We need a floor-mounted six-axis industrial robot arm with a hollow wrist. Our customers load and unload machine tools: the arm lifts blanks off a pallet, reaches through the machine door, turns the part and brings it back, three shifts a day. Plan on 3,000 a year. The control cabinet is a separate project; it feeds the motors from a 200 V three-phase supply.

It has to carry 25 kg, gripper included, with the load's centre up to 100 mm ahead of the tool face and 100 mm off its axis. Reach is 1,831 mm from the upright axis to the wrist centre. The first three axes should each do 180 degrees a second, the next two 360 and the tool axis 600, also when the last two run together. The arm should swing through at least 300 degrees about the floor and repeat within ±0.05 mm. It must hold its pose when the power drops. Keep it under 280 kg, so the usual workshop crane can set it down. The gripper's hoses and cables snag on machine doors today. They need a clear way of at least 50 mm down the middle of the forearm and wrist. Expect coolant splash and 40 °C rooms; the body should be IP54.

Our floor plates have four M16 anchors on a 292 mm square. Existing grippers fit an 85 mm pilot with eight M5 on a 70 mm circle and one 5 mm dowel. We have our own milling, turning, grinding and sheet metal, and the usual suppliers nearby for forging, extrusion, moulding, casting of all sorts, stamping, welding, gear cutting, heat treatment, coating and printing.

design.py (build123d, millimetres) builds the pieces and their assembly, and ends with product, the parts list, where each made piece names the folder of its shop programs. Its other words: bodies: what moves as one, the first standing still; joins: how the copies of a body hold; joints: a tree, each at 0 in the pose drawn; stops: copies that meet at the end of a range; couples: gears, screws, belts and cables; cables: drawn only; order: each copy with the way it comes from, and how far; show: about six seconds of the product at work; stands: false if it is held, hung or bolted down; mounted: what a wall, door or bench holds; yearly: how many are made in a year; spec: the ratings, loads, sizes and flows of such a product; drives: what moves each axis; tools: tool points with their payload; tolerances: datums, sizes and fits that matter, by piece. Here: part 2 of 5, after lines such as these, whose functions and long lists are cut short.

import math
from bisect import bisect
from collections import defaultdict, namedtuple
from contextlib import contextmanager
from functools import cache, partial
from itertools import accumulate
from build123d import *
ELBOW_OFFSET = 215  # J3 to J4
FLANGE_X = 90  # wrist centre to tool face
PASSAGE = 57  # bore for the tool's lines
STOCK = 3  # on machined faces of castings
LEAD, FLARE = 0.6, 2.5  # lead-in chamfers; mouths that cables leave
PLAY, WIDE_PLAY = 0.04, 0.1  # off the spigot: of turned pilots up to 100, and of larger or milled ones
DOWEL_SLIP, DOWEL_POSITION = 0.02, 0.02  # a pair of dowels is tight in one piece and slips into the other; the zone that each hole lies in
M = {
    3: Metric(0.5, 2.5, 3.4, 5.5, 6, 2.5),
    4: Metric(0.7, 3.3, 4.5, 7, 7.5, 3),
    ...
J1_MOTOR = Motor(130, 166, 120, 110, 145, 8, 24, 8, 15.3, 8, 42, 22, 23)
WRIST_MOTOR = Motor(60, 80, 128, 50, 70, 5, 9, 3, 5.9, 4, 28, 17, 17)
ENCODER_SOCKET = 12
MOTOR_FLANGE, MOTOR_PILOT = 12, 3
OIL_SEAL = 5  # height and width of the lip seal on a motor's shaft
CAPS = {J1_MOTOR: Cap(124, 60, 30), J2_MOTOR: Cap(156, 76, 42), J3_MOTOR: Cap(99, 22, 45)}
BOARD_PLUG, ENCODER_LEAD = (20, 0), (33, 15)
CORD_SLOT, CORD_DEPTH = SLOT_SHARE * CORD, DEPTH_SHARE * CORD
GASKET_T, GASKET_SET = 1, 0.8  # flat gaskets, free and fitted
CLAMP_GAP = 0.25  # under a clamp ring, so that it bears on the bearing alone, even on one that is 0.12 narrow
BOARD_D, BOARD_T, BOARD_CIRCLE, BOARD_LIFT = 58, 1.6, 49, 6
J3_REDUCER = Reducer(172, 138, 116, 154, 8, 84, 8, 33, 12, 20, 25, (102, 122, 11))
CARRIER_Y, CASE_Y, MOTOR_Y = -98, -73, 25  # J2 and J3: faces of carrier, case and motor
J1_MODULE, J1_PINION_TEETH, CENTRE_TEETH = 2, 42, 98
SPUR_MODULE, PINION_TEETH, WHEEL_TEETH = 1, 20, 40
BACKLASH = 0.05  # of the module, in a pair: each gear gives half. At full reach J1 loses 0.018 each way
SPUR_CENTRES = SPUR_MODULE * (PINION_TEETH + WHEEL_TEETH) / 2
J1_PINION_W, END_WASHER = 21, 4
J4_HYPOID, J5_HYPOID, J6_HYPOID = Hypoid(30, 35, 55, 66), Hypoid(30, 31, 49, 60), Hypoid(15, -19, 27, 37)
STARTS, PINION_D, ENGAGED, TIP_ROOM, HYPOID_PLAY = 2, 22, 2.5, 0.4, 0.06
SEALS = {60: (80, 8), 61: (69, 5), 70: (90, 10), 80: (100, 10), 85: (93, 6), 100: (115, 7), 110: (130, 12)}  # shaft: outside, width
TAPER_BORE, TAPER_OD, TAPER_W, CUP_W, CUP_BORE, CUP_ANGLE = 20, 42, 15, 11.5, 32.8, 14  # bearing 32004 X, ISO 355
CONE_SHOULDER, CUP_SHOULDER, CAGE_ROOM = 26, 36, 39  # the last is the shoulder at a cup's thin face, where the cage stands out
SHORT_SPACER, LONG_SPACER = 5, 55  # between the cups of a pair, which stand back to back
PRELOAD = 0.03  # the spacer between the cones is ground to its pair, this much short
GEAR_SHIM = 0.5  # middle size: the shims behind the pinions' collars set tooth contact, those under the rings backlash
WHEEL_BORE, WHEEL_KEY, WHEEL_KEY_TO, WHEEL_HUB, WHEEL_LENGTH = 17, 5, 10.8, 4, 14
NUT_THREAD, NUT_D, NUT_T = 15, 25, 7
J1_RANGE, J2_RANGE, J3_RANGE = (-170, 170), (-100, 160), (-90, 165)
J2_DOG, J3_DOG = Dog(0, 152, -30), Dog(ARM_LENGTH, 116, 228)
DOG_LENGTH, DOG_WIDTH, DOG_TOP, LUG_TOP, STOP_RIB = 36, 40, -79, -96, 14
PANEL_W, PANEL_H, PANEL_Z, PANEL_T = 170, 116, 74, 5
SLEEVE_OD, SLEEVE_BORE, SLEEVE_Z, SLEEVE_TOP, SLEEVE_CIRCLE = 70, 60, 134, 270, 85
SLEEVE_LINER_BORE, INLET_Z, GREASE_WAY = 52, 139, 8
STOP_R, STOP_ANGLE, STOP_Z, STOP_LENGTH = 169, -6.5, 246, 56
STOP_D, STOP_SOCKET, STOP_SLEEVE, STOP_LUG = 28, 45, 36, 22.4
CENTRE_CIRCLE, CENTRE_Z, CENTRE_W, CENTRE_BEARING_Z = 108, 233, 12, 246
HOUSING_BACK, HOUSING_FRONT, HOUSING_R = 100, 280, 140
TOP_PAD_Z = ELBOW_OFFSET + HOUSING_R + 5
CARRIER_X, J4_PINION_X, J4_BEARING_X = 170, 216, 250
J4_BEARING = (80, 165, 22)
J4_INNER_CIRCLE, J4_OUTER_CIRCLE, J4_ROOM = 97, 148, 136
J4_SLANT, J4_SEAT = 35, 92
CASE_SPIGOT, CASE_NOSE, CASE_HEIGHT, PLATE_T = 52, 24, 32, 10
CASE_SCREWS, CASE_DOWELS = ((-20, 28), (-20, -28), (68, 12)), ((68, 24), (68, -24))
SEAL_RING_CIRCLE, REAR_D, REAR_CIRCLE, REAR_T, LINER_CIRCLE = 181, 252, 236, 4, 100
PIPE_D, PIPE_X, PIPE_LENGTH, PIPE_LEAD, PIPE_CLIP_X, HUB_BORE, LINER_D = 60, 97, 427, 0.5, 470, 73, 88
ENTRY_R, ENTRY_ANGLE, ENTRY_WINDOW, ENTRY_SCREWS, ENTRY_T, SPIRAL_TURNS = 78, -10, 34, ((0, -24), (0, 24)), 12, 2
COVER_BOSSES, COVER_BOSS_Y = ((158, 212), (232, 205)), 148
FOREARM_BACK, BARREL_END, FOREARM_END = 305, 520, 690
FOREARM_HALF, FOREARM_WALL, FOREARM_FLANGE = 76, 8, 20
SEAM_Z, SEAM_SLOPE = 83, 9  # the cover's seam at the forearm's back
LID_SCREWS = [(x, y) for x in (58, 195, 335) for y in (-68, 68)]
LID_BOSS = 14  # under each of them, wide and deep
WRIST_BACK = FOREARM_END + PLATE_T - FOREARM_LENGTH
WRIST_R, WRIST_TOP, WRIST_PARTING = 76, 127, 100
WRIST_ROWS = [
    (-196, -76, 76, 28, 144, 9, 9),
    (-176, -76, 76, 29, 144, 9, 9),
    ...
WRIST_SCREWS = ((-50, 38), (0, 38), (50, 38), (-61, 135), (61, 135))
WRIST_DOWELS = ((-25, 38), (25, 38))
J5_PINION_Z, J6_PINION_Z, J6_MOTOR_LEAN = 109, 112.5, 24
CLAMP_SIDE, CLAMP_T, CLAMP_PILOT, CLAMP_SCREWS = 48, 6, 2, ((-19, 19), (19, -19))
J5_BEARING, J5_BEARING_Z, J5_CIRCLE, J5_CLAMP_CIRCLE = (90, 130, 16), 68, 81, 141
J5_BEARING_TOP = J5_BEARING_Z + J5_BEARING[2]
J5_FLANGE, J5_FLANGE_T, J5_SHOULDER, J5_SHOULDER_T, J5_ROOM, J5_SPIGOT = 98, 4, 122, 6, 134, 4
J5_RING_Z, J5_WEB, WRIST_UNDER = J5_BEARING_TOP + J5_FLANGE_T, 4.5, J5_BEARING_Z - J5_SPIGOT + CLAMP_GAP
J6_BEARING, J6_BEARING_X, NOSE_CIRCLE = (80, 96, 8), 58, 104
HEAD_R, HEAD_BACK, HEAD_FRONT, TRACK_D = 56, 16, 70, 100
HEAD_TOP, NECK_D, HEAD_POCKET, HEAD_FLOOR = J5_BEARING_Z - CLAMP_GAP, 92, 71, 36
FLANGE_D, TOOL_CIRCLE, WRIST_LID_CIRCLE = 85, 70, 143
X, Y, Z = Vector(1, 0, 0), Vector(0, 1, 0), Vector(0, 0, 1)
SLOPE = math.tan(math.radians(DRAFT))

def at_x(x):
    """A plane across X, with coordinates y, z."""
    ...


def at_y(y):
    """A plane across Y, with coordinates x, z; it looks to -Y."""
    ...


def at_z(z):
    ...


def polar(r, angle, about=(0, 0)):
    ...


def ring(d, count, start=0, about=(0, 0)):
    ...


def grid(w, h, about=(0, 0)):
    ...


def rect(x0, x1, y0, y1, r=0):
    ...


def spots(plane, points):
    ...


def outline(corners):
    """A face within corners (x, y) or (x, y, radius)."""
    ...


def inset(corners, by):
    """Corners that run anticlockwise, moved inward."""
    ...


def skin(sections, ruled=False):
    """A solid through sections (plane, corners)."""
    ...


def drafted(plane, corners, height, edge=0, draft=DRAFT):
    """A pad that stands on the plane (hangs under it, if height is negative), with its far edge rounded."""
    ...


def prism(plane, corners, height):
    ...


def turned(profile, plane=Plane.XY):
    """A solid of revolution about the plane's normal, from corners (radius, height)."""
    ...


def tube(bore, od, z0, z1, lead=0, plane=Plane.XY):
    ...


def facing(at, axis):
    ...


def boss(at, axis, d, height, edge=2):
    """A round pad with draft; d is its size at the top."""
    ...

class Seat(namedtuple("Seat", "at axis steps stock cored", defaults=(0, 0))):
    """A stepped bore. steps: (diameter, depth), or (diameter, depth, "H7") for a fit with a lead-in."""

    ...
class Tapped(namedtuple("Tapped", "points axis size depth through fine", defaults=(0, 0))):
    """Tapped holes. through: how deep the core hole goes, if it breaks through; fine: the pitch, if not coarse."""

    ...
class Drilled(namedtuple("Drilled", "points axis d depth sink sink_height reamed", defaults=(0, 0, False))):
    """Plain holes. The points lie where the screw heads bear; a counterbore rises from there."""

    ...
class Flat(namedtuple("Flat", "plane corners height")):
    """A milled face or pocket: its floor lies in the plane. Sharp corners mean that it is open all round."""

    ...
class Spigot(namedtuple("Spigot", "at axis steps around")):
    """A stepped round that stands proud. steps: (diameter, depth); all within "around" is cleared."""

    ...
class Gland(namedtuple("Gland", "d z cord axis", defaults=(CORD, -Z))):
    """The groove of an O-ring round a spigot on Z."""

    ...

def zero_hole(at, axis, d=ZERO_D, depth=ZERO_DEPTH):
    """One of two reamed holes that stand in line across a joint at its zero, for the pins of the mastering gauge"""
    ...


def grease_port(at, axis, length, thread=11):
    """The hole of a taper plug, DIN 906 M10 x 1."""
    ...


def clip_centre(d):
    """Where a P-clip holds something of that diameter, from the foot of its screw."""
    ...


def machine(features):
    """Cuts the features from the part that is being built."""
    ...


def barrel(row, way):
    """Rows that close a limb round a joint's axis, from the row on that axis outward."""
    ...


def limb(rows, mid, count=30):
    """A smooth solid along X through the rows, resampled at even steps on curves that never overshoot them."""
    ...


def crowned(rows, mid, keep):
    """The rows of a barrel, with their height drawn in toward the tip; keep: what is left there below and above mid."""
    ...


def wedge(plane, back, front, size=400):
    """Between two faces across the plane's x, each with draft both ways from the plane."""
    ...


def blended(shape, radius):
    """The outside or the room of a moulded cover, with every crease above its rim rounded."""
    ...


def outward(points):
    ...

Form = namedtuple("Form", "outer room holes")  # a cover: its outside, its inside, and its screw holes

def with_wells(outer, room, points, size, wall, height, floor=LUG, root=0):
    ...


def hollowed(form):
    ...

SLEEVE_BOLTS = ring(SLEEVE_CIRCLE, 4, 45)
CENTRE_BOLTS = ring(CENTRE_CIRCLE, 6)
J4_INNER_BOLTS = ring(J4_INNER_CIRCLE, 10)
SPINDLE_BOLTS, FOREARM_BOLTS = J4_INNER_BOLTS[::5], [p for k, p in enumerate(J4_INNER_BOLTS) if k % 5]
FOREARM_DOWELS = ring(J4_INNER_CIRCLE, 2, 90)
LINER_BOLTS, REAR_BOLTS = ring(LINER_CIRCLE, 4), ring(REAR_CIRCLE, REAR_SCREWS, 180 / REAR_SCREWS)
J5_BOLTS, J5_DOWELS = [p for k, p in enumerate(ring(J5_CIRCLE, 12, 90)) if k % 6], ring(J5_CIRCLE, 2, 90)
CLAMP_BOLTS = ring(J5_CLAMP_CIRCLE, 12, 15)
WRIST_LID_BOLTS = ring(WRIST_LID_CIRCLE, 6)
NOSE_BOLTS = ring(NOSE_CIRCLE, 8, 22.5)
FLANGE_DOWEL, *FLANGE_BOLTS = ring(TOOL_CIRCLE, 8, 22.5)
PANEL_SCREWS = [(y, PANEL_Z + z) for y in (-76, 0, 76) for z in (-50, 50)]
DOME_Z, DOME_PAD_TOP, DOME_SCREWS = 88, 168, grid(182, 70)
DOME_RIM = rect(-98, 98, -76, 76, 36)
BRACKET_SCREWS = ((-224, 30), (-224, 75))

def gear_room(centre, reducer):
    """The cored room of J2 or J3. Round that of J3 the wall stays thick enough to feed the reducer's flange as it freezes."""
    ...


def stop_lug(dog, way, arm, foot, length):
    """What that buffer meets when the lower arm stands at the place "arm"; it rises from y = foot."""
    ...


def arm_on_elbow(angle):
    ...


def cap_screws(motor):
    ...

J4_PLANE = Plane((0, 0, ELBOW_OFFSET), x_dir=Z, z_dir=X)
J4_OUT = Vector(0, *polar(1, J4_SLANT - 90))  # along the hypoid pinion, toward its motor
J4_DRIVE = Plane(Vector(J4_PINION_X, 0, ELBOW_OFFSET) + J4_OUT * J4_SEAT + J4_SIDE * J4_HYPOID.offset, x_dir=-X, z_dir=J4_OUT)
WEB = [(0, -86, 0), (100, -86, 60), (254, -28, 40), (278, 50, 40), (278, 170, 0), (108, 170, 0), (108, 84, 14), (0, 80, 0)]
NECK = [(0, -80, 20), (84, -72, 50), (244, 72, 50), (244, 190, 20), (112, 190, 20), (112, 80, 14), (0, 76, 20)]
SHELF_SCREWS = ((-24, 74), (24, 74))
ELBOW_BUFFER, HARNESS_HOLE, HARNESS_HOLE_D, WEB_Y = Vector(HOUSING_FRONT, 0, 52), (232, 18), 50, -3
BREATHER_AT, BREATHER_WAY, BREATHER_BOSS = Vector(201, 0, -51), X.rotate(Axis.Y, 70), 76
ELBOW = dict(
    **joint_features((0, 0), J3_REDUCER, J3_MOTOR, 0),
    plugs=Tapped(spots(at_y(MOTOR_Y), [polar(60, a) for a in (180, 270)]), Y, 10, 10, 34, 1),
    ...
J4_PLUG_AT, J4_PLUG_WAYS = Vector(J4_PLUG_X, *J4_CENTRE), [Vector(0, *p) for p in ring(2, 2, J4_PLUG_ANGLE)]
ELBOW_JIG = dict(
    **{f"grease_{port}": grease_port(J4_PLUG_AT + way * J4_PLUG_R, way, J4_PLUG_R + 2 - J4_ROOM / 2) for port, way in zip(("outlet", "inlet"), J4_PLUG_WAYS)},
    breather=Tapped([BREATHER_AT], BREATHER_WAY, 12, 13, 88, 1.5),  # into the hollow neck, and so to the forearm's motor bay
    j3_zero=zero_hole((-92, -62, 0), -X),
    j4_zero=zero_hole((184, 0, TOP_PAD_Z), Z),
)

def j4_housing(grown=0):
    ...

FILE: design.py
@cache
def elbow_body():
    with BuildPart() as body:
        add(j4_housing() & wedge(at_y(0), HOUSING_BACK - 6.5, HOUSING_FRONT + 6))
        add([drafted(at_y(0), WEB, -MOTOR_Y), drafted(at_y(0), WEB, -WEB_Y), boss(ELBOW_BUFFER - X * 26, X, 30, 26 + STOCK), drafted(at_y(0), NECK, 62, 16)])
        add(turned([(0, CASE_Y - STOCK), (91, CASE_Y - STOCK), (95, 0), (93, MOTOR_Y + STOCK, 6), (0, MOTOR_Y + STOCK)], facing((0, 0, 0), Y)))
        add([boss((x, 100, z), Y, 16, COVER_BOSS_Y + STOCK - 100) for x, z in COVER_BOSSES])
        add([drafted(at_y(0), rect(108, 196, ELBOW_OFFSET + 120, TOP_PAD_Z, 6), h, 4) for h in (42, -42)])  # the pad on top
        add(lugs := [stop_lug(J3_DOG, way, arm_on_elbow(end), 0, 30) for way, end in zip((-1, 1), J3_RANGE)])
        r, half, top = J3_DOG.r, STOP_RIB / 2, -LUG_TOP - 3
        rib = turned([(r - half - top * SLOPE, 0), (r + half + top * SLOPE, 0), (r + half, top, 3), (r - half, top, 3)], facing((0, 0, 0), -Y))
        add(rib & prism(at_y(1), [(0, 0), *((2 * lug.center().X, 2 * lug.center().Z) for lug in lugs)], top + 2))  # it backs each lug against the other
        add(boss(BREATHER_AT - BREATHER_WAY * BREATHER_BOSS, BREATHER_WAY, 22, BREATHER_BOSS, 1))
        # the bay of the J4 drive
        bay = drafted(J4_DRIVE.offset(100), rect(-41, 88, -140, 140, 12), STOCK - 100, 4)
        add(bay.split(at_y(MOTOR_Y), Keep.BOTTOM), mode=Mode.SUBTRACT)
    return body.part


@cache
def elbow_room():
    """The core of the J4 housing and of the neck under it."""
    bore, seat = J4_ROOM / 2 - STOCK, J4_BEARING[1] / 2 - STOCK
    with BuildPart() as room:
        add(turned([(0, 70), (108, 70), (108, 116), (128, 116, 5), (131, 195, 60), (108, 260, 5), (92, 260, 4), (91, 246), (84, 238), (84, CARRIER_X - STOCK), (0, CARRIER_X - STOCK)], J4_PLANE))
        add(drafted(at_z(TOP_PAD_Z - 35), rect(119, 186, -32, 32, 8), 24, 4))  # hollows the pad on top
        add(prism(J4_DRIVE.offset(-15), rect(-70, 96, -48, 120), 120), mode=Mode.SUBTRACT)
        add(prism(J4_DRIVE.offset(-6), rect(-70, 96, -140, 0), 120).split(at_y(12), Keep.BOTTOM), mode=Mode.SUBTRACT)  # the bay's floor, down to the web
        add([tube(0, CASE_SPIGOT + 12, -70, -10, plane=J4_DRIVE), prism(J4_DRIVE.offset(-28), rect(-40, 42, -40, 10), 20)], mode=Mode.SUBTRACT)
        add([tube(0, 24, 70, 140, plane=facing(J4_PLUG_AT, way)) for way in J4_PLUG_WAYS], mode=Mode.SUBTRACT)  # posts for the grease ways
        add([boss(p, -J4_OUT, 18, 23, 4) for p in spots(J4_DRIVE, CASE_SCREWS)], mode=Mode.SUBTRACT)
        add(turned([(0, -71), (9, -71), (9, -22, 2), (22, -22, 3), (22, -4, 3), (0, -4)], J4_DRIVE))
        add(drafted(at_y(12), [(70, -48, 7), (88, -52, 7), (230, 78, 20), (230, 124, 10), (126, 124, 10), (126, 68, 10), (62, 66, 9), (92, 0, 70)], 62, 4))
        add(turned([(0, HOUSING_BACK), (83, HOUSING_BACK), (83, CARRIER_X - STOCK), (bore, CARRIER_X - STOCK), (bore, J4_BEARING_X + STOCK), (seat, J4_BEARING_X + STOCK), (seat, 320), (0, 324)], J4_PLANE))
    return room.part


def make_elbow_housing():
    with BuildPart() as housing:
        add(elbow_body())
        add([elbow_room(), gear_room((0, 0), J3_REDUCER)], mode=Mode.SUBTRACT)
        machine(ELBOW | ELBOW_JIG)
    return housing.part


# The black cover over the J4 motor stands on the web; x runs backward in its own frame
COVER_PLANE = Plane((0, MOTOR_Y + 1, 0), x_dir=-X, z_dir=Y)
COVER_RIM = [(-128, -17, 34), (-128, 90, 90), (-106, 170, 70), (-116, 256, 36), (-225, 258, 90), (-282, 228, 34), (-284, 40, 70), (-248, -17, 40)]
COVER_DEPTH, COVER_LEAN = 195, 11  # at the level of J3; its face leans in toward the top
NOTCH_HALF, SHUT_OFF = 24, 5  # the cables' notch, and the lean of its sides, where the mould's halves shut on each other


def elbow_cover_seat():
    """What the cover's rim leaves free: the J4 housing with 1.5 to spare, and the cables' way out."""
    notch = drafted(at_z(-1), rect(-156, -102, HARNESS_HOLE[1] - NOTCH_HALF, HARNESS_HOLE[1] + NOTCH_HALF, 12), 46, 7, SHUT_OFF)
    return [COVER_PLANE.location.inverse() * j4_housing(1.5), notch]


def elbow_cover_form(wall=3):
    screws, floor = [(-x, z) for x, z in COVER_BOSSES], COVER_BOSS_Y - MOTOR_Y - 1

    def shape(inside):
        roof = at_z(COVER_DEPTH).rotated((-COVER_LEAN, 0, 0)).offset(-inside)
        solid = drafted(at_z(-0.01 * inside), inset(COVER_RIM, inside), COVER_DEPTH + 10).split(roof, Keep.BOTTOM)
        return solid.fillet(24 - inside, [e for e in solid.edges() if abs(roof.to_local_coords(e.center()).Z) < 1e-3])

    outer = shape(0).cut(*[boss((*p, COVER_DEPTH + 1), -Z, 12, COVER_DEPTH + 1 - floor - wall, wall / 2) for p in screws])
    room = blended(shape(wall).cut(*[boss((*p, COVER_DEPTH), -Z, 12 + 2 * wall, COVER_DEPTH - floor, wall / 2) for p in screws]), wall / 2)
    holes = [tube(0, M[5].clear, floor - 1, floor + wall, plane=Plane((*p, 0))) for p in screws]
    return Form(outer.cut(*elbow_cover_seat()), room, holes)


def make_elbow_cover():
    return hollowed(elbow_cover_form())


# ---------------------------------------------------------------- forearm
SEAM = Plane((FOREARM_BACK, 0, SEAM_Z)).rotated((0, -SEAM_SLOPE, 0))
SIDE_ARM_ROWS = ((BARREL_END - 20, 37), (640, 37), (668, 28), (FOREARM_END + 6, 28))  # x, underside
BARREL_ROWS = ((295, 2, 82, 66), (345, 0, 160, 24), (502, 0, 160, 24), (513, 5, 160, 24), (522, 16, 160, 24))  # x, drawn in by, top, its radius
MOUTH_D, MOUTH_WALL, LID_LENGTH = 66, 6, 380
BLEND, BLEND_HALF, BLEND_GAP = [(510, -22, 0), (517, -22, 0), (517, 39, 55), (580, 39, 0), (580, 46, 0), (510, 46, 0)], 60, 80  # from the barrel to the side arm
RIM_X, RIM_PROUD, DRAIN_AT = 674, 3, Vector(BARREL_END, 0, -52)
MOTOR_WINDOW = rect(-65, 65, 45, 127, 8)  # 4 clear of the wrist motors and their sockets
PIPE_CLIP = Vector(PIPE_CLIP_X, 0, 0) - clip_centre(PIPE_D)
LID_RIM, LID_WINDOW = rect(30, LID_LENGTH, -FOREARM_HALF, FOREARM_HALF, 20), rect(44, 356, -60, 60, 16)
FOREARM = dict(
    back=Flat(at_x(FOREARM_BACK), rect(-82, 82, -84, 92), -7),
    hub_seat=Seat((FOREARM_BACK, 0, 0), -X, ((J4_BEARING[0], 5, "H7"), (HUB_BORE + 1, FOREARM_FLANGE + 3)), 0, HUB_BORE - 2 * STOCK),
    hub_screws=Tapped(spots(at_x(FOREARM_BACK), FOREARM_BOLTS), -X, 5, 16),
    hub_dowels=Drilled(spots(at_x(FOREARM_BACK), FOREARM_DOWELS), -X, 6 + DOWEL_SLIP, 9, reamed=True),
    front=Flat(at_x(FOREARM_END), rect(-83, 83, 21, 152), 7),
    wrist_screws=Tapped(spots(at_x(FOREARM_END), WRIST_SCREWS), X, 6, 14),
    dowels=Drilled(spots(at_x(FOREARM_END), WRIST_DOWELS), X, 6 + DOWEL_SLIP, 9, reamed=True),
    seam=Flat(SEAM, rect(-10, 400, -82, 82), STOCK + 4),
    lid_screws=Tapped(spots(SEAM, LID_SCREWS), SEAM.z_dir, 4, 9),
)
FOREARM_JIG = dict(
    clip_screw=Tapped([PIPE_CLIP], Z, 6, 12),
    drain=Tapped([DRAIN_AT], X, 10, 11, 12, 1),
    j4_zero=zero_hole((FOREARM_BACK + 10, FOREARM_HALF + 1, 0), Y),
)


def trough(half, low, high, r_low, r_high=0):
    """A section across the forearm, with draft both ways from y = 0."""
    fall = half * SLOPE
    return [(0, low, 0), (half, low + fall, r_low), (half, high - fall, r_high), (0, high, 0), (-half, high - fall, r_high), (-half, low + fall, r_low)]


def under_seam(height, length=500):
    """All that lies above a ridge at that height over the seam."""
    roof = [(-100, height - 100 * SLOPE), (0, height), (100, height - 100 * SLOPE), (100, 200), (-100, 200)]
    return SEAM * prism(at_x(-50), roof, length)


@cache
def forearm_body():
    h = FOREARM_HALF
    with BuildPart() as body:
        barrel_sections = [(at_x(x), trough(h + 2 - less, less - 80, high, h - 2 - less, r)) for x, less, high, r in BARREL_ROWS]
        add(skin(barrel_sections, True) & wedge(at_y(0), FOREARM_BACK - 6, BARREL_END))
        add(skin([(at_x(x), trough(h, low, 170, 18)) for x, low in SIDE_ARM_ROWS], True) & wedge(at_y(0), FOREARM_BACK, FOREARM_END + 5.5))
        add([drafted(at_y(0), BLEND, way * BLEND_HALF) for way in (1, -1)])
        rim = ((RIM_X - 8, -1), (RIM_X, RIM_PROUD), (FOREARM_END + 6, RIM_PROUD))
        add(skin([(at_x(x), trough(h + more, SIDE_ARM_ROWS[-1][1] - more, 170, 18 + more)) for x, more in rim], True) & wedge(at_y(0), FOREARM_BACK, FOREARM_END + 5.5))
        add(under_seam(STOCK + 2.5), mode=Mode.SUBTRACT)
    return body.part


@cache
def forearm_room():
    h, w = FOREARM_HALF - FOREARM_WALL, FOREARM_WALL
    with BuildPart() as room:
        rows = ((FOREARM_BACK + FOREARM_FLANGE + 2, 0), (BARREL_END - 22, 0), (BARREL_END - MOUTH_WALL - 2, 8))
        add(skin([(at_x(x), trough(h + 2 - less, less + w - 80, 170, h - 2 - less)) for x, less in rows], True))
        add(prism(at_x(BARREL_END - 30), rect(-h, h, 45, 170, 10), 178))
        add(SEAM * prism(at_z(-w), rect(-50, 450, -100, 100), 200), mode=Mode.SUBTRACT)  # the cover's ledge, as thick as the wall
        pad = drafted(at_z(0), rect(-LID_BOSS / 2, 20, -LID_BOSS / 2, LID_BOSS / 2, 6), -LID_BOSS, 2)
        add([SEAM.location * Pos(x, y) * Rot(0, 0, math.copysign(90, y)) * pad for x, y in LID_SCREWS], mode=Mode.SUBTRACT)
        add(prism(SEAM.offset(-20), LID_WINDOW, 50))
        add(boss(PIPE_CLIP - Z * 40, Z, 20, 40, 1), mode=Mode.SUBTRACT)
        add(prism(at_x(650), MOTOR_WINDOW, 80))
        add(tube(0, HUB_BORE - 2 * STOCK, FOREARM_BACK - 40, FOREARM_BACK + 30, plane=Plane.YZ))
        add(tube(0, MOUTH_D, BARREL_END - 20, BARREL_END + 25, plane=Plane.YZ))
        add(prism(at_x(BARREL_END), rect(-BLEND_GAP / 2, BLEND_GAP / 2, -BLEND_GAP / 2, 38.5, 14), 54))
    return room.part


def make_forearm():
    with BuildPart() as forearm:
        add(forearm_body())
        add(forearm_room(), mode=Mode.SUBTRACT)
        machine(FOREARM | FOREARM_JIG)
    return forearm.part


def forearm_cover_form(wall=3, back=72, front=15, length=LID_LENGTH):
    """A wedge that fills the seam's slope up to the forearm's straight side."""

    def shape(inside):
        rim = inset(LID_RIM, inside)
        top = inset(rect(46, length, -FOREARM_HALF, FOREARM_HALF, 20), inside + 80 * SLOPE)
        roof = Plane((0, 0, back - inside), x_dir=(length, 0, front - back), z_dir=(back - front, 0, length))
        wedge = skin([(at_z(-0.01 * inside), rim), (at_z(80), top)], True).split(roof, Keep.BOTTOM)
        return wedge.fillet(12 - inside, [e for e in wedge.edges() if abs(roof.to_local_coords(e.center()).Z) < 1e-3])

    return with_wells(shape(0), shape(wall), [(x, y, math.copysign(90, y)) for x, y in LID_SCREWS], 4, wall, back + 1)


def make_forearm_cover():
    return hollowed(forearm_cover_form())


# ---------------------------------------------------------------- wrist housing and head
def wrist_drive(gears, z, lean):
    """On a hypoid pinion's axis in the housing's back face: z toward the motor, x toward its pinion."""
    return Plane((WRIST_BACK, gears.offset, z), x_dir=(0, *polar(1, -90 - lean)), z_dir=-X)


J5_DRIVE, J6_DRIVE = wrist_drive(J5_HYPOID, J5_PINION_Z, 0), wrist_drive(J6_HYPOID, J6_PINION_Z, J6_MOTOR_LEAN)
BEARING_DEPTH = WHEEL_LENGTH + NUT_T + 2  # of the rear cone, under the face that carries a motor plate
CUP_DEPTH = BEARING_DEPTH + TAPER_W - CUP_W
J4_REACH, WRIST_REACH = J4_SEAT + CASE_HEIGHT - BEARING_DEPTH, -WRIST_BACK - BEARING_DEPTH  # from the rear cone to the ring's axis


def drive_features(name, drive, steps):
    """The room of a spur pair, and the bore of the hypoid pinion behind it."""
    return {
        f"{name}_bore": Seat(drive.origin, drive.z_dir, steps),
        f"{name}_pinion_room": Seat(drive.from_local_coords((SPUR_CENTRES, 0)), drive.z_dir, ((25, BEARING_DEPTH),)),
        f"{name}_screw_room": Drilled([drive.from_local_coords((SPUR_CENTRES, 0, -BEARING_DEPTH))], drive.z_dir, 10, 4.5),
    }


def clamp_plane(drive, depth):
    return Plane(drive.offset(-depth).origin, x_dir=Z, z_dir=drive.z_dir)


def wrist_drive_features(name, drive):
    """Cups and outer spacer lie against a shoulder and stand proud of the room's floor, where the clamp is centred on them."""
    floor, shoulder, room = CUP_DEPTH + CLAMP_PILOT + CLAMP_GAP, CUP_DEPTH + 2 * CUP_W + LONG_SPACER, CLAMP_SIDE / 2 + 1.5
    steps = ((2 * room, floor), (TAPER_OD, shoulder, "H7"), (CAGE_ROOM, shoulder + 4.5), (CONE_SHOULDER + 2, shoulder + 8), (PINION_D + 2, 142))
    corners = [rect(*sorted((0, math.copysign(room, x))), *sorted((0, math.copysign(room, y))), 6.5) for x, y in CLAMP_SCREWS]
    return {
        **drive_features(name, drive, steps),
        **{f"{name}_clamp_room_{k + 1}": Flat(clamp_plane(drive, floor), corner, floor) for k, corner in enumerate(corners)},
        f"{name}_clamp_screws": Tapped(spots(clamp_plane(drive, floor), CLAMP_SCREWS), drive.z_dir, 5, 12),
    }


WRIST_SEAT = WRIST_BACK + 18  # where the heads of its screws bear
LID_RUN_OUT = 4  # the cover's seat is faced this far off centre, so that the cutter runs clear of the tip
WRIST_PLUGS = [Vector(-176, 0, 141), Vector(-120, 6, 139)]  # sunk; grease inlets for the spur gears and for the ring gears
WRIST = dict(
    back=Flat(at_x(WRIST_BACK), rect(-80, 80, 24, 148), -7),
    **wrist_drive_features("j5", J5_DRIVE),
    **wrist_drive_features("j6", J6_DRIVE),
    screws=Drilled(spots(at_x(WRIST_BACK), WRIST_SCREWS), -X, M[6].clear, 19),
    dowels=Drilled(spots(at_x(WRIST_BACK), WRIST_DOWELS), -X, 6, 9, reamed=True),
    lid_seat=Seat((LID_RUN_OUT, 0, WRIST_TOP), Z, ((2 * (WRIST_R + LID_RUN_OUT) + 3, 0),), 15, J5_SHOULDER - 2 * (STOCK + LID_RUN_OUT)),
    gear_room=Seat((0, 0, WRIST_TOP), Z, ((J5_ROOM, WRIST_TOP - J5_BEARING_TOP - J5_SHOULDER_T), (J5_SHOULDER, WRIST_TOP - J5_BEARING_TOP + STOCK + 1)), 1, J5_SHOULDER - 2 * STOCK),
    lid_screws=Tapped(spots(at_z(WRIST_TOP), WRIST_LID_BOLTS), Z, 4, 9),
    left_rebate=Flat(at_z(WRIST_TOP + 2), rect(WRIST_SEAT, -20, 51, 90, 5), 19),
    right_rebate=Flat(at_z(WRIST_TOP + 2), rect(WRIST_SEAT, -20, -90, -51, 5), 19),
    bearing_seat=Seat((0, 0, WRIST_UNDER), -Z, ((220, 0), (J5_BEARING[1] + PLAY, J5_BEARING_TOP - WRIST_UNDER, "H7")), STOCK + 1, J5_SHOULDER - 2 * STOCK),
    clamp_screws=Tapped(spots(at_z(WRIST_UNDER), CLAMP_BOLTS), -Z, 4, 10),
    **{f"plug_seat_{k + 1}": Seat(p, Z, ((18, 0),), 7) for k, p in enumerate(WRIST_PLUGS)},
    **{f"plug_{k + 1}": Tapped([p], Z, 10, 10, 24, 1) for k, p in enumerate(WRIST_PLUGS)},
    lower_rebate=Flat(at_z(46), rect(WRIST_SEAT, -145, -90, 90, 10), -19),
)
WRIST_JIG = dict(
    grease_outlet=grease_port((WRIST_R + 1, 0, J5_PINION_Z), X, 15, 14),  # beyond both ring gears
    j5_zero=zero_hole((0, 76, 69), Y),
)


@cache
def wrist_casting():
    with BuildPart() as casting:
        add(limb(WRIST_ROWS + crowned(barrel(WRIST_ROWS[-1], 1), WRIST_PARTING, (0.95, 0.95)), WRIST_PARTING, 36))
        add(wedge(at_z(WRIST_PARTING), WRIST_BACK - 5, WRIST_R + 1), mode=Mode.INTERSECT)
        add(prism(at_z(WRIST_UNDER - STOCK), rect(-100, 100, -100, 100), -20), mode=Mode.SUBTRACT)
    return casting.part


def wrist_room():
    """One core: the rooms of the ring gears and of the spur gears, and the hollow neck between them."""
    bores = [tube(0, d, -depth, 0, plane=drive) for drive in (J5_DRIVE, J6_DRIVE) for d, depth in ((34, 100), (18, 150))]
    spurs = prism(at_x(WRIST_BACK - 35), rect(-60, 60, 60, 120, 12), 35 + BEARING_DEPTH)
    neck = skin([(at_x(-143), rect(-58, 58, 76, 125, 18)), (at_x(-101), rect(-55, 55, 80, 125, 17))], True)
    seat, shoulder, under, over = J5_BEARING[1] / 2 - STOCK, J5_SHOULDER / 2 - STOCK, J5_BEARING_TOP - STOCK, J5_BEARING_TOP + J5_SHOULDER_T + STOCK
    gears = turned([(0, 30), (seat - 2, 30), (seat, under), (shoulder, under), (shoulder, over), (63, over, 3), (64, 142), (62, 165), (0, 165)])
    grease_way = tube(0, 12, -105, -55, plane=Plane((0, 4, 96), z_dir=X))
    relief = prism(at_x(-78), rect(-56, -35, over + 1, 115, 8), 60)
    return gears.fuse(*bores, spurs, neck, grease_way, relief)


def make_wrist_housing():
    with BuildPart() as housing:
        add(wrist_casting())
        add(wrist_room(), mode=Mode.SUBTRACT)
        machine(WRIST | WRIST_JIG)
    return housing.part


def wrist_cover_form(wall=2.5, height=11):
    def shape(inside):
        r = WRIST_R - inside
        return turned([(0, -0.01 * inside), (r, -0.01 * inside), (r - 1, height - 3 - inside, 6 - inside), (40, height - inside, 60), (0, height - inside)])

    return with_wells(shape(0), shape(wall), outward(WRIST_LID_BOLTS), 4, wall, height + 1)


def make_wrist_cover():
    return hollowed(wrist_cover_form())


NECK_Z = HEAD_R + 0.5
HEAD = dict(
    front=Flat(at_x(HEAD_FRONT), rect(-60, 60, -60, 60), 6),
    j6_seat=Seat((HEAD_FRONT, 0, 0), X, ((J6_BEARING[1], HEAD_FRONT - J6_BEARING_X, "H7"), (91.5, 46), (69, 51, "H7"), (63, 60)), 0, 1),
    nose_screws=Tapped(spots(at_x(HEAD_FRONT), NOSE_BOLTS), X, 3, 8),
    top=Flat(at_z(HEAD_TOP), rect(-60, 60, -60, 60), 6),
    neck=Spigot((0, 0, HEAD_TOP), Z, ((NECK_D - PLAY, HEAD_TOP - NECK_Z),), 118),
    track_seal=Gland(NECK_D, NECK_Z + 5, 1.5, Z),
    pocket=Seat((0, 0, HEAD_TOP), Z, ((HEAD_POCKET, 10, "H7"), (HEAD_POCKET - 0.4, HEAD_TOP - HEAD_FLOOR)), 0, 1),
    hub_screws=Tapped(spots(at_z(HEAD_TOP), J5_BOLTS), Z, 5, 13),
    dowels=Drilled(spots(at_z(HEAD_TOP), J5_DOWELS), Z, 5, 9, reamed=True),
)
HEAD_JIG = dict(
    grease_inlet=grease_port((1 - HEAD_R, 0, 47), -X, HEAD_R + 1 - HEAD_POCKET / 2),  # behind the bevel pinion
    grease_outlet=grease_port((J6_BEARING_X - 8, 0, -HEAD_R), -Z, 15, 14),  # beyond the bevel ring, at the J6 bearing
    j5_zero=zero_hole((0, HEAD_R - 1, 48), Y),
    j6_zero=zero_hole((HEAD_FRONT - 18, HEAD_R, 0), Y, depth=5),
)


@cache
def head_casting():
    with BuildPart() as casting:
        nose = turned([(0, HEAD_BACK - 3), (HEAD_R, HEAD_BACK - 3, 10), (HEAD_R, HEAD_FRONT + 6), (0, HEAD_FRONT + 6)], Plane((0, 0, 0), x_dir=-Z, z_dir=X))
        neck = turned([(0, 28), (HEAD_R - 1, 28, 12), (HEAD_R - 1, HEAD_TOP + 6), (0, HEAD_TOP + 6)])
        add([nose & wedge(at_y(0), HEAD_BACK - 2, HEAD_FRONT + 4), neck & wedge(Plane.ZX, 29, HEAD_TOP + 4)])
    return casting.part


def head_room():
    return tube(0, 85, 27, 105, 3, Plane.YZ).fuse(tube(0, HEAD_POCKET - 7, HEAD_FLOOR + STOCK, 102, 3))


def make_head():
    with BuildPart() as head:
        add(head_casting())
        machine(HEAD | HEAD_JIG)
    return head.part


# ---------------------------------------------------------------- turned pieces
def stepped(outside, inside):
    """The profile of a turned piece from steps (diameter, z from, z to); a step marked "fit" gets its lead-ins, one marked "flared" wide ones."""

    def side(steps, way):
        points = []
        for k, (d, z0, z1, *fit) in enumerate(steps):
            r, lead = d / 2, FLARE if "flared" in fit else LEAD
            free = [fit and (not 0 <= j < len(steps) or way * (d - steps[j][0]) > 2 * lead) for j in (k - 1, k + 1)]
            points += [(r - way * lead, z0), (r, z0 + lead)] if free[0] else [(r, z0)]
            points += [(r, z1 - lead), (r - way * lead, z1)] if free[1] else [(r, z1)]
        return points

    return side(outside, 1), side(inside, -1)


class Round(namedtuple("Round", "outside inside holes gland", defaults=({}, None))):
    """A turned piece about Z, the holes that are drilled in it afterwards, and its O-ring groove."""

    sides = property(lambda self: stepped(self.outside, self.inside))


def revolved(piece):
    outside, inside = piece.sides
    with BuildPart() as part:
        revolve(Plane.XZ * outline(outside + inside[::-1]), Axis.Z)
        if piece.gland:
            add(piece.gland.solids(), mode=Mode.SUBTRACT)
        machine(piece.holes)
    return part.part


def clearance(z, points, size, depth, sunk=0):
    """Screw holes from above, the heads bearing at z."""
    return Drilled(spots(at_z(z), points), Z, M[size].clear, depth + 1, sunk and M[size].sink, sunk)

SLEEVE = Round(
    [(100, -5, 0), (SLEEVE_OD - PLAY, 0, SLEEVE_TOP - SLEEVE_Z, "fit")],
    [(SLEEVE_BORE, -5, SLEEVE_TOP - SLEEVE_Z, "fit")],
    dict(screws=Drilled(spots(at_z(-5), SLEEVE_BOLTS), -Z, M[5].clear, 6)),
    Gland(SLEEVE_OD, 8),
)
LINER_TOP = SLEEVE_TOP - SLEEVE_Z
SLEEVE_LINER = Round(  # it keeps the leads off the steel
    [(SLEEVE_BORE + 0.08, -9, LINER_TOP, "fit"), (SLEEVE_OD - 2, LINER_TOP, LINER_TOP + 5, "fit")],
    [(SLEEVE_LINER_BORE, -9, LINER_TOP + 5, "flared")],
)
# The pin is the fuse of the J1 stop: it bends at about 52 kN, before lug or socket give, takes up the 1.9 kJ of full speed at reach, and is renewed after a crash
STOP_PIN = Round([(STOP_D + 0.06, -STOP_SOCKET, STOP_LENGTH - 3, "fit"), (STOP_D + 4, STOP_LENGTH - 3, STOP_LENGTH, "fit")], [(0, -STOP_SOCKET, STOP_LENGTH)])
HUB_X = J4_BEARING_X + J4_BEARING[2]  # the J4 hub's z = 0
HUB_T = FOREARM_BACK - HUB_X
J4_HUB = Round(  # two screws from the front hold bearing and ring gear on it; eight from the back go through all three into the forearm
    [(J4_BEARING[0] - 0.01, -112, 0, "fit"), (110, 0, HUB_T, "fit"), (J4_BEARING[0] - PLAY, HUB_T, HUB_T + 4, "fit")],
    [(HUB_BORE, -112, HUB_T + 4, "fit")],
    dict(
        screws=Drilled(spots(at_z(HUB_T - 10), SPINDLE_BOLTS), Z, M[5].clear, HUB_T - 9, 9, 10),
        forearm_screws=clearance(HUB_T, FOREARM_BOLTS, 5, HUB_T),
        dowels=Drilled(spots(at_z(HUB_T), FOREARM_DOWELS), Z, 6, 8, reamed=True),
    ),
)
SEAL_RING = Round(
    [(J4_BEARING[1], -6, 0, "fit"), (196, 0, 8, "fit"), (166, 8, 22, "fit")],
    [(130, -6, 18, "fit"), (113, 18, 22, "fit")],
    dict(screws=clearance(8, ring(SEAL_RING_CIRCLE, 6, 30), 5, 8)),
    Gland(J4_BEARING[1], -3),
)
SEAL_CARRIER = Round(
    [(J4_ROOM - WIDE_PLAY, -8, 0, "fit"), (160, 0, 7, "fit")],
    [(SEALS[J4_BEARING[0]][0], -8, 4, "fit"), (J4_BEARING[0] + 3, 4, 7)],
    dict(screws=clearance(7, ring(J4_OUTER_CIRCLE, 6), 5, 7)),
    Gland(J4_ROOM, -4),
)
LINER_SEAL_Z = -9
LINER = Round(  # the pipe's rear bearing, with its seal
    [(LINER_D, -17, 0, "fit"), (112, 0, 4, "fit")],
    [(SEALS[PIPE_D][0], -17, LINER_SEAL_Z, "fit"), (PIPE_D + 0.4, LINER_SEAL_Z, -1, "fit"), (PASSAGE, -1, 4, "flared")],
    dict(screws=clearance(4, LINER_BOLTS, 4, 4)),
)
CROSS_TOP = 85.5  # the back of the upper cone on the J6 cross shaft
CROSS_SEAT, J5_HUB_FACE = CROSS_TOP - TAPER_W - J5_BEARING_Z, J5_RING_Z - J5_BEARING_Z
J5_HUB = Round(  # it stops 0.5 short of the head, so that its screws squeeze the bearing's inner ring and the seal track
    [
        (56, -14, -8), (HEAD_POCKET - PLAY, -8, CLAMP_GAP, "fit"), (J5_BEARING[0] - 0.01, CLAMP_GAP, J5_BEARING[2], "fit"),
        (J5_FLANGE, J5_BEARING[2], J5_HUB_FACE), (HEAD_POCKET - PLAY, J5_HUB_FACE, J5_HUB_FACE + 4, "fit"),
    ],
    [(TAPER_OD, -14, CROSS_SEAT - SHORT_SPACER, "fit"), (CUP_SHOULDER, CROSS_SEAT - SHORT_SPACER, CROSS_SEAT), (TAPER_OD, CROSS_SEAT, J5_HUB_FACE + 4, "fit")],
    dict(screws=clearance(J5_HUB_FACE, J5_BOLTS, 5, J5_HUB_FACE), dowels=Drilled(spots(at_z(J5_HUB_FACE), J5_DOWELS), Z, 5, J5_HUB_FACE + 1, reamed=True)),
)
CLAMP_RING = Round(  # under the wrist housing: it holds the J5 bearing's outer ring and carries the seal
    [(J5_BEARING[1] - WIDE_PLAY, 0, J5_SPIGOT, "fit"), (2 * WRIST_R, J5_SPIGOT, 10, "fit")],
    [(118, 0, 1.5), (110, 1.5, 3), (SEALS[TRACK_D][0], 3, 10, "fit")],
    dict(screws=clearance(6, CLAMP_BOLTS, 4, 2, 4)),
    Gland(J5_BEARING[1], 2, 1.5),
)
TRACK_LENGTH = J5_BEARING_Z - NECK_Z
SEAL_TRACK = Round([(TRACK_D, 0, TRACK_LENGTH, "fit")], [(NECK_D, 0, TRACK_LENGTH, "fit")])
NOSE_RING = Round(
    [(J6_BEARING[1] - PLAY, -4, CLAMP_GAP, "fit"), (2 * HEAD_R, CLAMP_GAP, 8, "fit"), (97, 8, 12, "fit")],
    [(90, -4, 6), (93, 6, 12, "fit")],
    dict(screws=clearance(4, NOSE_BOLTS, 3, 4, 4)),
    Gland(J6_BEARING[1], -1.8, 1.5),
)
FLANGE_SEAT = J6_BEARING_X + J6_BEARING[2] - FLANGE_X
FLANGE_BACK = FLANGE_SEAT - 5 + CLAMP_GAP
TOOL_FLANGE = Round(  # tool face: pilot 85, eight M5 and a dowel hole on 70
    [(J6_BEARING[0] - 0.01, FLANGE_BACK, FLANGE_SEAT, "fit"), (FLANGE_D, FLANGE_SEAT, 0, "fit")],
    [(PASSAGE, FLANGE_BACK, 0, "fit")],
    dict(
        screws=clearance(-8, FLANGE_BOLTS, 4, 21, 8),
        tool_screws=Tapped(spots(at_z(0), ring(TOOL_CIRCLE, 8)), Z, 5, 10),
        dowel=Drilled(spots(at_z(0), [FLANGE_DOWEL]), Z, 5, 8, reamed=True),
        drive_dowel=Drilled(spots(at_z(FLANGE_BACK), [FLANGE_DOWEL]), -Z, 5, 9, reamed=True),  # from the bevel ring: 3.4 kN at the peak of J6
        j6_zero=zero_hole((FLANGE_D / 2, 0, -4), X, 3, 3),
    ),
)


def make_cable_sleeve():
    return revolved(SLEEVE)


def make_sleeve_liner():
    return revolved(SLEEVE_LINER)


def make_j1_stop_pin():
    return revolved(STOP_PIN)


def make_j5_seal_track():
    return revolved(SEAL_TRACK)


def make_j4_hub():
    return revolved(J4_HUB)


def make_j4_seal_ring():
    return revolved(SEAL_RING)


def make_j4_seal_carrier():
    return revolved(SEAL_CARRIER)


def make_j4_liner():
    return revolved(LINER)


def make_j4_pipe():
    with BuildPart() as pipe:
        with BuildSketch():
            Circle(PIPE_D / 2)
            Circle(PASSAGE / 2, mode=Mode.SUBTRACT)
        extrude(amount=PIPE_LENGTH)
        chamfer(pipe.edges().filter_by(GeomType.CIRCLE), PIPE_LEAD)
    return pipe.part


def make_j5_hub():
    return revolved(J5_HUB)


def make_nose_ring():
    return revolved(NOSE_RING)


def make_tool_flange():
    return revolved(TOOL_FLANGE)


def make_j5_clamp_ring():
    return revolved(CLAMP_RING)


def spacer(length, outer=False):
    """Between the cones, or the cups, of two bearings."""
    bore, od, length = (CUP_SHOULDER, TAPER_OD - 0.2, length) if outer else (TAPER_BORE + 0.1, CONE_SHOULDER, length - PRELOAD)
    return Round([(od, 0, length)], [(bore, 0, length)])


def make_spacer(length, outer=False):
    return revolved(spacer(length, outer))


# ---------------------------------------------------------------- spur gears
Gear = namedtuple("Gear", "module teeth z0 z1 bore key key_to hub holes", defaults=(0, 0, 0, {}))
CENTRE_GEAR = Gear(J1_MODULE, CENTRE_TEETH, 0, CENTRE_W, 86, holes=dict(screws=clearance(CENTRE_W - 5.5, CENTRE_BOLTS, 5, CENTRE_W - 5.5, 5.5)))
J1_PINION = Gear(J1_MODULE, J1_PINION_TEETH, -J1_PINION_W, 0, J1_MOTOR.shaft, J1_MOTOR.key, J1_MOTOR.key_to)
SPUR_PINION = Gear(SPUR_MODULE, PINION_TEETH, -12, 0, WRIST_MOTOR.shaft, WRIST_MOTOR.key, WRIST_MOTOR.key_to)
SPUR_WHEEL = Gear(SPUR_MODULE, WHEEL_TEETH, WHEEL_HUB, WHEEL_LENGTH, WHEEL_BORE, WHEEL_KEY, WHEEL_KEY_TO, 30)
PRESSURE = math.radians(20)


def half_tooth(module, teeth, r, backlash=BACKLASH / 2):
    """Half the angle that an involute tooth takes up at that radius."""
    roll = math.acos(min(module * teeth / 2 * math.cos(PRESSURE) / r, 1))
    return math.degrees((math.pi / 2 - backlash) / teeth + math.tan(PRESSURE) - PRESSURE - math.tan(roll) + roll)


def involute(module, teeth):
    """The face of a spur gear with a tooth on +X."""
    pitch, half = module * teeth / 2, partial(half_tooth, module, teeth)
    base, tip, root = pitch * math.cos(PRESSURE), pitch + module, pitch - 1.25 * module
    start = max(base, root)
    radii = [start + (tip - start) * k / 4 for k in range(5)]
    edges = []
    for k in range(teeth):
        a, following = 360 * k / teeth, 360 * (k + 1) / teeth
        for way in (-1, 1):
            edges.append(Edge.make_spline([Vector(polar(r, a + way * half(r))) for r in radii]))
            if root < base:
                edges.append(Edge.make_line(polar(root, a + way * half(root)), polar(base, a + way * half(base))))
        edges.append(Edge.make_three_point_arc(polar(tip, a - half(tip)), polar(tip, a), polar(tip, a + half(tip))))
        edges.append(Edge.make_three_point_arc(polar(root, a + half(root)), polar(root, (a + following) / 2), polar(root, following - half(root))))
    return Face(Wire(edges))


def keyway(width, reach, z0, z1):
    """A keyway, or its key, to DIN 6885."""
    return prism(at_z(z0), rect(0, reach, -width / 2, width / 2), z1 - z0)


def make_gear(gear):
    low = 0 if gear.hub else gear.z0
    with BuildPart() as wheel:
        extrude(at_z(gear.z0) * involute(gear.module, gear.teeth), gear.z1 - gear.z0, dir=Z)
        if gear.hub:
            add(tube(0, gear.hub, low, gear.z0))
        bore = stepped([], [(gear.bore, low, gear.z1, "fit")])[1]
        add(turned([(0, low), *bore, (0, gear.z1)]), mode=Mode.SUBTRACT)
        if gear.key:
            add(keyway(gear.key, gear.key_to, low, gear.z1), mode=Mode.SUBTRACT)
        machine(gear.holes)
    return wheel.part


# ---------------------------------------------------------------- J4 gear case and motor plates
CASE_OUTLINE = rect(-31, 77, -35, 35, 8)
CASE = dict(
    **drive_features("j4", at_z(CASE_HEIGHT), ((46, BEARING_DEPTH), (TAPER_OD, BEARING_DEPTH + TAPER_W, "H7"), (CUP_SHOULDER, CASE_HEIGHT + CASE_NOSE + 1.5))),
    front_cup=Seat((0, 0, -CASE_NOSE), -Z, ((TAPER_OD, CASE_NOSE + CASE_HEIGHT - BEARING_DEPTH - TAPER_W - SHORT_SPACER, "H7"),)),
    screws=clearance(CASE_HEIGHT, CASE_SCREWS, 6, CASE_HEIGHT),
    dowels=Drilled(spots(at_z(CASE_HEIGHT), CASE_DOWELS), Z, 6, 9, reamed=True),
    spigot_seal=Gland(CASE_SPIGOT, -7),
)


def make_j4_gear_case():
    with BuildPart() as case:
        extrude(outline(CASE_OUTLINE), CASE_HEIGHT)
        r = (CASE_SPIGOT - WIDE_PLAY) / 2
        add(turned([(0, -CASE_NOSE), (r - LEAD, -CASE_NOSE), (r, LEAD - CASE_NOSE), (r, 0), (0, 0)]))
        machine(CASE)
    return case.part


def motor_mount(name, at):
    return {
        f"{name}_pilot": Seat((*at, PLATE_T), Z, ((WRIST_MOTOR.pilot, MOTOR_PILOT + 1, "H7"), (25, PLATE_T + 0.5))),
        f"{name}_screws": Tapped(spots(at_z(PLATE_T), ring(WRIST_MOTOR.circle, 4, 45, at)), Z, 5, PLATE_T + 1.6, PLATE_T + 3),
    }


WRIST_PLATE_AT = Plane((WRIST_BACK, 0, 0), x_dir=-Y, z_dir=-X)


def on_plate(points):
    return [tuple(WRIST_PLATE_AT.to_local_coords(p))[:2] for p in points]


J5_MOTOR_AT, J6_MOTOR_AT = on_plate(d.from_local_coords((SPUR_CENTRES, 0)) for d in (J5_DRIVE, J6_DRIVE))
J4_PLATE = dict(
    **motor_mount("j4", (SPUR_CENTRES, 0)),
    screws=clearance(PLATE_T, CASE_SCREWS, 6, PLATE_T),
    dowels=Drilled(spots(at_z(0), CASE_DOWELS), -Z, 6 + DOWEL_SLIP, 7, reamed=True),  # blind, to shut the pins in
)
WRIST_PLATE_OUTLINE = rect(-FOREARM_HALF, FOREARM_HALF, 29, 143, 20)
WRIST_PLATE = dict(
    **motor_mount("j5", J5_MOTOR_AT),
    **motor_mount("j6", J6_MOTOR_AT),
    screws=clearance(PLATE_T, on_plate(WRIST["screws"].points), 6, PLATE_T),
    dowels=Drilled(spots(at_z(PLATE_T), on_plate(WRIST["dowels"].points)), Z, 6 + DOWEL_SLIP, PLATE_T + 1, reamed=True),
)


def plate(corners, thickness, features):
    with BuildPart() as part:
        extrude(outline(corners), thickness)
        machine(features)
    return part.part


def make_j4_motor_plate():
    return plate(CASE_OUTLINE, PLATE_T, J4_PLATE)


def make_wrist_motor_plate():
    return plate(WRIST_PLATE_OUTLINE, PLATE_T, WRIST_PLATE)


# ---------------------------------------------------------------- sheet pieces
MAIN_SOCKET_AT, MAIN_SOCKET_SCREWS = (-20, 0), grid(78, 60)
TOOL_SOCKET_AT, AIR_INLET_AT, EARTH_AT = (48, -18), (52, 14), (36, 31)
PANEL_OUTLINE = rect(-PANEL_W / 2, PANEL_W / 2, -PANEL_H / 2, PANEL_H / 2, 6)
PANEL_WINDOW = rect(MAIN_SOCKET_AT[0] - 33, MAIN_SOCKET_AT[0] + 33, -27, 27, 3)
PANEL_HOLES = [(y, z - PANEL_Z) for y, z in PANEL_SCREWS]
PANEL = dict(
    main_socket=Tapped(spots(at_z(PANEL_T).shift_origin((*MAIN_SOCKET_AT, PANEL_T)), MAIN_SOCKET_SCREWS), Z, 4, 7, 8),
    tool_socket=Tapped([Vector(*TOOL_SOCKET_AT, PANEL_T)], Z, 20, 7, 8, 1),
    air_inlet=Tapped([Vector(*AIR_INLET_AT, PANEL_T)], Z, 12, 7, 8, 1),
    earth=Tapped([Vector(*EARTH_AT, PANEL_T)], Z, 5, 7, 8),
)
GASKET_WINDOW = rect(-68, 68, -40, 40, 12)
ENTRY = Plane((*polar(ENTRY_R, -ENTRY_ANGLE), REAR_T), x_dir=polar(1, -ENTRY_ANGLE))
LEAD_WINDOW = [(p.X, p.Y, 6) for p in spots(ENTRY, grid(ENTRY_WINDOW, ENTRY_WINDOW))]  # the motor plugs pass it
REAR_THREADS = Tapped(spots(at_z(REAR_T), LINER_BOLTS) + spots(ENTRY, ENTRY_SCREWS), Z, 4, 6, 7)
REAR_PLATE = dict(window=Flat(at_z(0), LEAD_WINDOW, REAR_T), screws=REAR_THREADS)
Blank = namedtuple("Blank", "rim window screws size")  # rim and window: corners, or a diameter
CONNECTOR_PLATE = Blank(PANEL_OUTLINE, PANEL_WINDOW, PANEL_HOLES, 5)
CONNECTOR_GASKET = Blank(PANEL_OUTLINE, GASKET_WINDOW, PANEL_HOLES, 5)
FOREARM_GASKET = Blank(LID_RIM, LID_WINDOW, LID_SCREWS, 4)
WRIST_GASKET = Blank(2 * WRIST_R, J5_ROOM, WRIST_LID_BOLTS, 4)
BATTERY_GASKET = Blank(DOME_RIM, rect(-82, 82, -68, 68, 26), DOME_SCREWS, 5)
CAP_GASKETS = {motor: Blank(rect(-side / 2, side / 2, -side / 2, side / 2, corner), side - 20, cap_screws(motor), 4) for motor, (side, corner, _) in CAPS.items()}
PINION_CLAMP = Blank([(x, y, 5 if x * y < 0 else CLAMP_SIDE / 2) for x, y in grid(CLAMP_SIDE, CLAMP_SIDE)], CAGE_ROOM - 2, CLAMP_SCREWS, 5)
CLAMP_SEAT = dict(cup_seat=Seat((0, 0, 0), -Z, ((TAPER_OD, CLAMP_PILOT, "H7"), (CAGE_ROOM, CLAMP_T + 0.5)), 0, PINION_CLAMP.window))
J4_SHIM = Blank(114, 80.3, J4_INNER_BOLTS, 5)
J5_SHIM = Blank(J5_FLANGE, HEAD_POCKET + 0.3, J5_BOLTS + J5_DOWELS, 5)
REAR_BLANK, REAR_GASKET = Blank(REAR_D, LINER_D + 0.4, REAR_BOLTS, 5), Blank(REAR_D, 220, REAR_BOLTS, 5)


def flat_piece(blank, thickness, features={}):
    with BuildPart() as part:
        with BuildSketch():
            for edge, mode in ((blank.rim, Mode.ADD), (blank.window, Mode.SUBTRACT)):
                if isinstance(edge, list):
                    add(outline(edge), mode=mode)
                else:
                    Circle(edge / 2, mode=mode)
            with Locations(*blank.screws):
                Circle(M[blank.size].clear / 2, mode=Mode.SUBTRACT)
        extrude(amount=thickness)
        machine(features)
    return part.part


def make_connector_plate():
    return flat_piece(CONNECTOR_PLATE, PANEL_T, PANEL)


def make_rear_plate():
    return flat_piece(REAR_BLANK, REAR_T, REAR_PLATE)


def make_pinion_clamp():
    return flat_piece(PINION_CLAMP, CLAMP_T, CLAMP_SEAT)


def make_gasket(blank):
    return flat_piece(blank, GASKET_T)


def make_gear_shim(blank):
    return flat_piece(blank, GEAR_SHIM)


# An angle of sheet: the foot lies on z = 0 at y < 0, the leg's outer face stands at y = 0.
# width: x from, x to at the bend; foot, leg: the corners beyond it; holes: (x, y, diameter)
Angle = namedtuple("Angle", "t width foot foot_holes leg threads")
TURRET_CLIP, LEG_CLIP, LEG_CLIP_LEAN = (-272, -42), (-222, 78), 43
BRACKET_Y = 112
HARNESS_BRACKET = Angle(
    6, (-286, -210), [(-286, -50, 10), (-244, -97, 10), (-210, -97, 6)], [(x, y - BRACKET_Y, 9) for x, y in BRACKET_SCREWS],
    [(-210, 84, 10), (-252, 116, 10), (-312, 84, 10), (-276, 30, 14)],
    dict(clip=Tapped([Vector(TURRET_CLIP)], -Z, 6, 8, 9), leg_clip=Tapped(spots(at_y(0), [LEG_CLIP]), Y, 6, 8, 9)),
)
SHELF_Z, JUNCTION_AT, JUNCTION_SCREWS, SHELF_EARTH = 54, (-14, 62), ((0, -40), (0, 40)), (22, 104)
ELBOW_BRACKET = Angle(
    5, (-44, 44), [(-44, -31, 8), (44, -31, 8)], [(x, SHELF_Z - z, 6.6) for x, z in SHELF_SCREWS],
    [(44, 178, 8), (-20, 178, 8), (-44, 120, 20)],
    dict(screws=Tapped(spots(at_y(0), [SHELF_EARTH, *((JUNCTION_AT[0] + x, JUNCTION_AT[1] + y) for x, y in JUNCTION_SCREWS)]), Y, 5, 7, 8)),
)


def make_bracket(angle):
    t, (x0, x1) = angle.t, angle.width
    with BuildPart() as bracket:
        with BuildSketch():
            add(outline([(x1, -2 * t), (x0, -2 * t), *angle.foot]))
            for x, y, d in angle.foot_holes:
                with Locations((x, y)):
                    Circle(d / 2, mode=Mode.SUBTRACT)
        extrude(amount=t)
        revolve(at_y(-2 * t) * outline(rect(x0, x1, 0, t)), Axis((0, -2 * t, 2 * t), X), 90)
        add(prism(at_y(0), [(x0, 2 * t), (x1, 2 * t), *angle.leg], t))
        machine(angle.threads)
    return bracket.part


def make_encoder_board():
    with BuildPart() as board:
        with BuildSketch():
            Circle(BOARD_D / 2)
            with PolarLocations(BOARD_CIRCLE / 2, 3, 60):
                Circle(1.6, mode=Mode.SUBTRACT)
        extrude(amount=BOARD_T)
    return board.part


# ---------------------------------------------------------------- bought: servo motors
# z = 0 is the flange's face, the shaft points to -z and the sockets to +x.
def motor_inside(motor):
    """Stator bore and outside, bearing outside, and where the stator and the brake end."""
    return 0.5 * motor.side, 0.86 * motor.side, 1.6 * motor.shaft + 12, motor.length - 42, motor.length - 20


def motor_seal(motor):
    """The bore of the O-ring in the flange."""
    return motor.pilot + (4 if motor in CAPS else 2)


def oil_seal(motor):
    """Shaft and outside of the lip seal in the pilot."""
    shaft = motor.shaft + 6
    return shaft, shaft + 2 * OIL_SEAL


def motor_sockets(motor):
    """The power socket and the encoder socket: place and thread. They differ in size, so that the plugs can't be swapped."""
    z = motor.length - 6 - motor.socket / 2
    return [(Plane((motor.side / 2, way * 0.19 * motor.side, z), x_dir=Y, z_dir=X), d) for way, d in ((-1, motor.socket), (1, ENCODER_SOCKET))]


def socket_pitch(d):
    return 1.5 if d > 30 else 1


def make_motor_case(motor):
    h, (_, stator, bearing, _, brake) = motor.side / 2, motor_inside(motor)
    corners = ring(motor.circle, 4, 45)
    with BuildPart() as case:
        with BuildSketch():
            Rectangle(motor.side, motor.side)
            Circle(motor.diagonal / 2, mode=Mode.INTERSECT)
            with Locations(*corners):
                Circle(M[motor.screw].clear / 2, mode=Mode.SUBTRACT)
        extrude(amount=motor.length)
        with BuildSketch(at_z(MOTOR_FLANGE)):
            Circle(motor.diagonal)
            Circle(motor.circle / 2 + 2, mode=Mode.SUBTRACT)
            with Locations(*corners):
                Circle(M[motor.screw].head / 2 + 2)
        extrude(amount=motor.length, mode=Mode.SUBTRACT)
        add(tube(0, motor.pilot - (WIDE_PLAY if motor.pilot > 100 else PLAY), -MOTOR_PILOT, 1, LEAD))
        journal = motor.shaft / 2 + 3.5
        room = [(0, -4), (journal, -4), (journal, 4), (bearing / 2, 4), (bearing / 2, 14), (stator / 2, 14), (stator / 2, brake), (bearing / 2, brake)]
        room += [(bearing / 2, brake + 10), (journal, brake + 10), (journal, motor.length), (0, motor.length)]
        add(turned(room), mode=Mode.SUBTRACT)
        add(tube(0, oil_seal(motor)[1], -MOTOR_PILOT, OIL_SEAL - MOTOR_PILOT), mode=Mode.SUBTRACT)
        add([tube(d - 4, d, 0, 8, plane=plane) for plane, d in motor_sockets(motor)])
        add(tube(motor_seal(motor) - 0.8, motor_seal(motor) - 0.8 + 2 * CORD_SLOT, 0, CORD_DEPTH), mode=Mode.SUBTRACT)
        if motor in CAPS:
            add([tube(0, 6, motor.length, motor.length + BOARD_LIFT, plane=Plane((*p, 0))) for p in ring(BOARD_CIRCLE, 3, 60)])
            add(tube(0, 6, motor.length - 16, motor.length, plane=Plane((*ENCODER_LEAD, 0))), mode=Mode.SUBTRACT)
            machine(motor_holes(motor))
    return case.part


def motor_holes(motor):
    return dict(
        cap=Tapped(spots(at_z(motor.length), cap_screws(motor)), Z, 4, 9),
        board=Tapped(spots(at_z(motor.length + BOARD_LIFT), ring(BOARD_CIRCLE, 3, 60)), Z, 3, 7),
    ) if motor in CAPS else {}


def make_motor_stator(motor):
    bore, od, _, end, _ = motor_inside(motor)
    a, b = bore / 2, od / 2
    return turned([(a + 2, 15, 2), (b - 2, 15, 2), (b - 2, 21), (b, 21), (b, end - 6), (b - 2, end - 6), (b - 2, end, 2), (a + 2, end, 2), (a + 2, end - 6), (a, end - 6), (a, 21), (a + 2, 21)])


def make_motor_brake(motor):
    """Coil body, armature and friction disc."""
    _, od, _, _, end = motor_inside(motor)
    a, b = motor.shaft / 2 + 3.1, od / 2
    return turned([(a, end - 19), (b - 2, end - 19), (b - 2, end - 17), (b - 6, end - 17), (b - 6, end - 14), (b - 2, end - 14), (b - 2, end - 11), (b, end - 11), (b, end), (a, end)])


def make_motor_bearing(motor):
    return tube(motor.shaft + 6.04, motor_inside(motor)[2], 0, 10, 0.5)


def make_oil_seal(motor):
    """It keeps the gear room's grease from winding, brake and encoder. The free lip is smaller than the shaft."""
    shaft, od = oil_seal(motor)
    return make_shaft_seal(shaft - 1.3, od, OIL_SEAL, 0)


def shaft_thread(motor):
    return dict(end=Tapped([Vector(0, 0, -motor.shaft_length)], -Z, motor.end_screw, 2.5 * motor.end_screw))
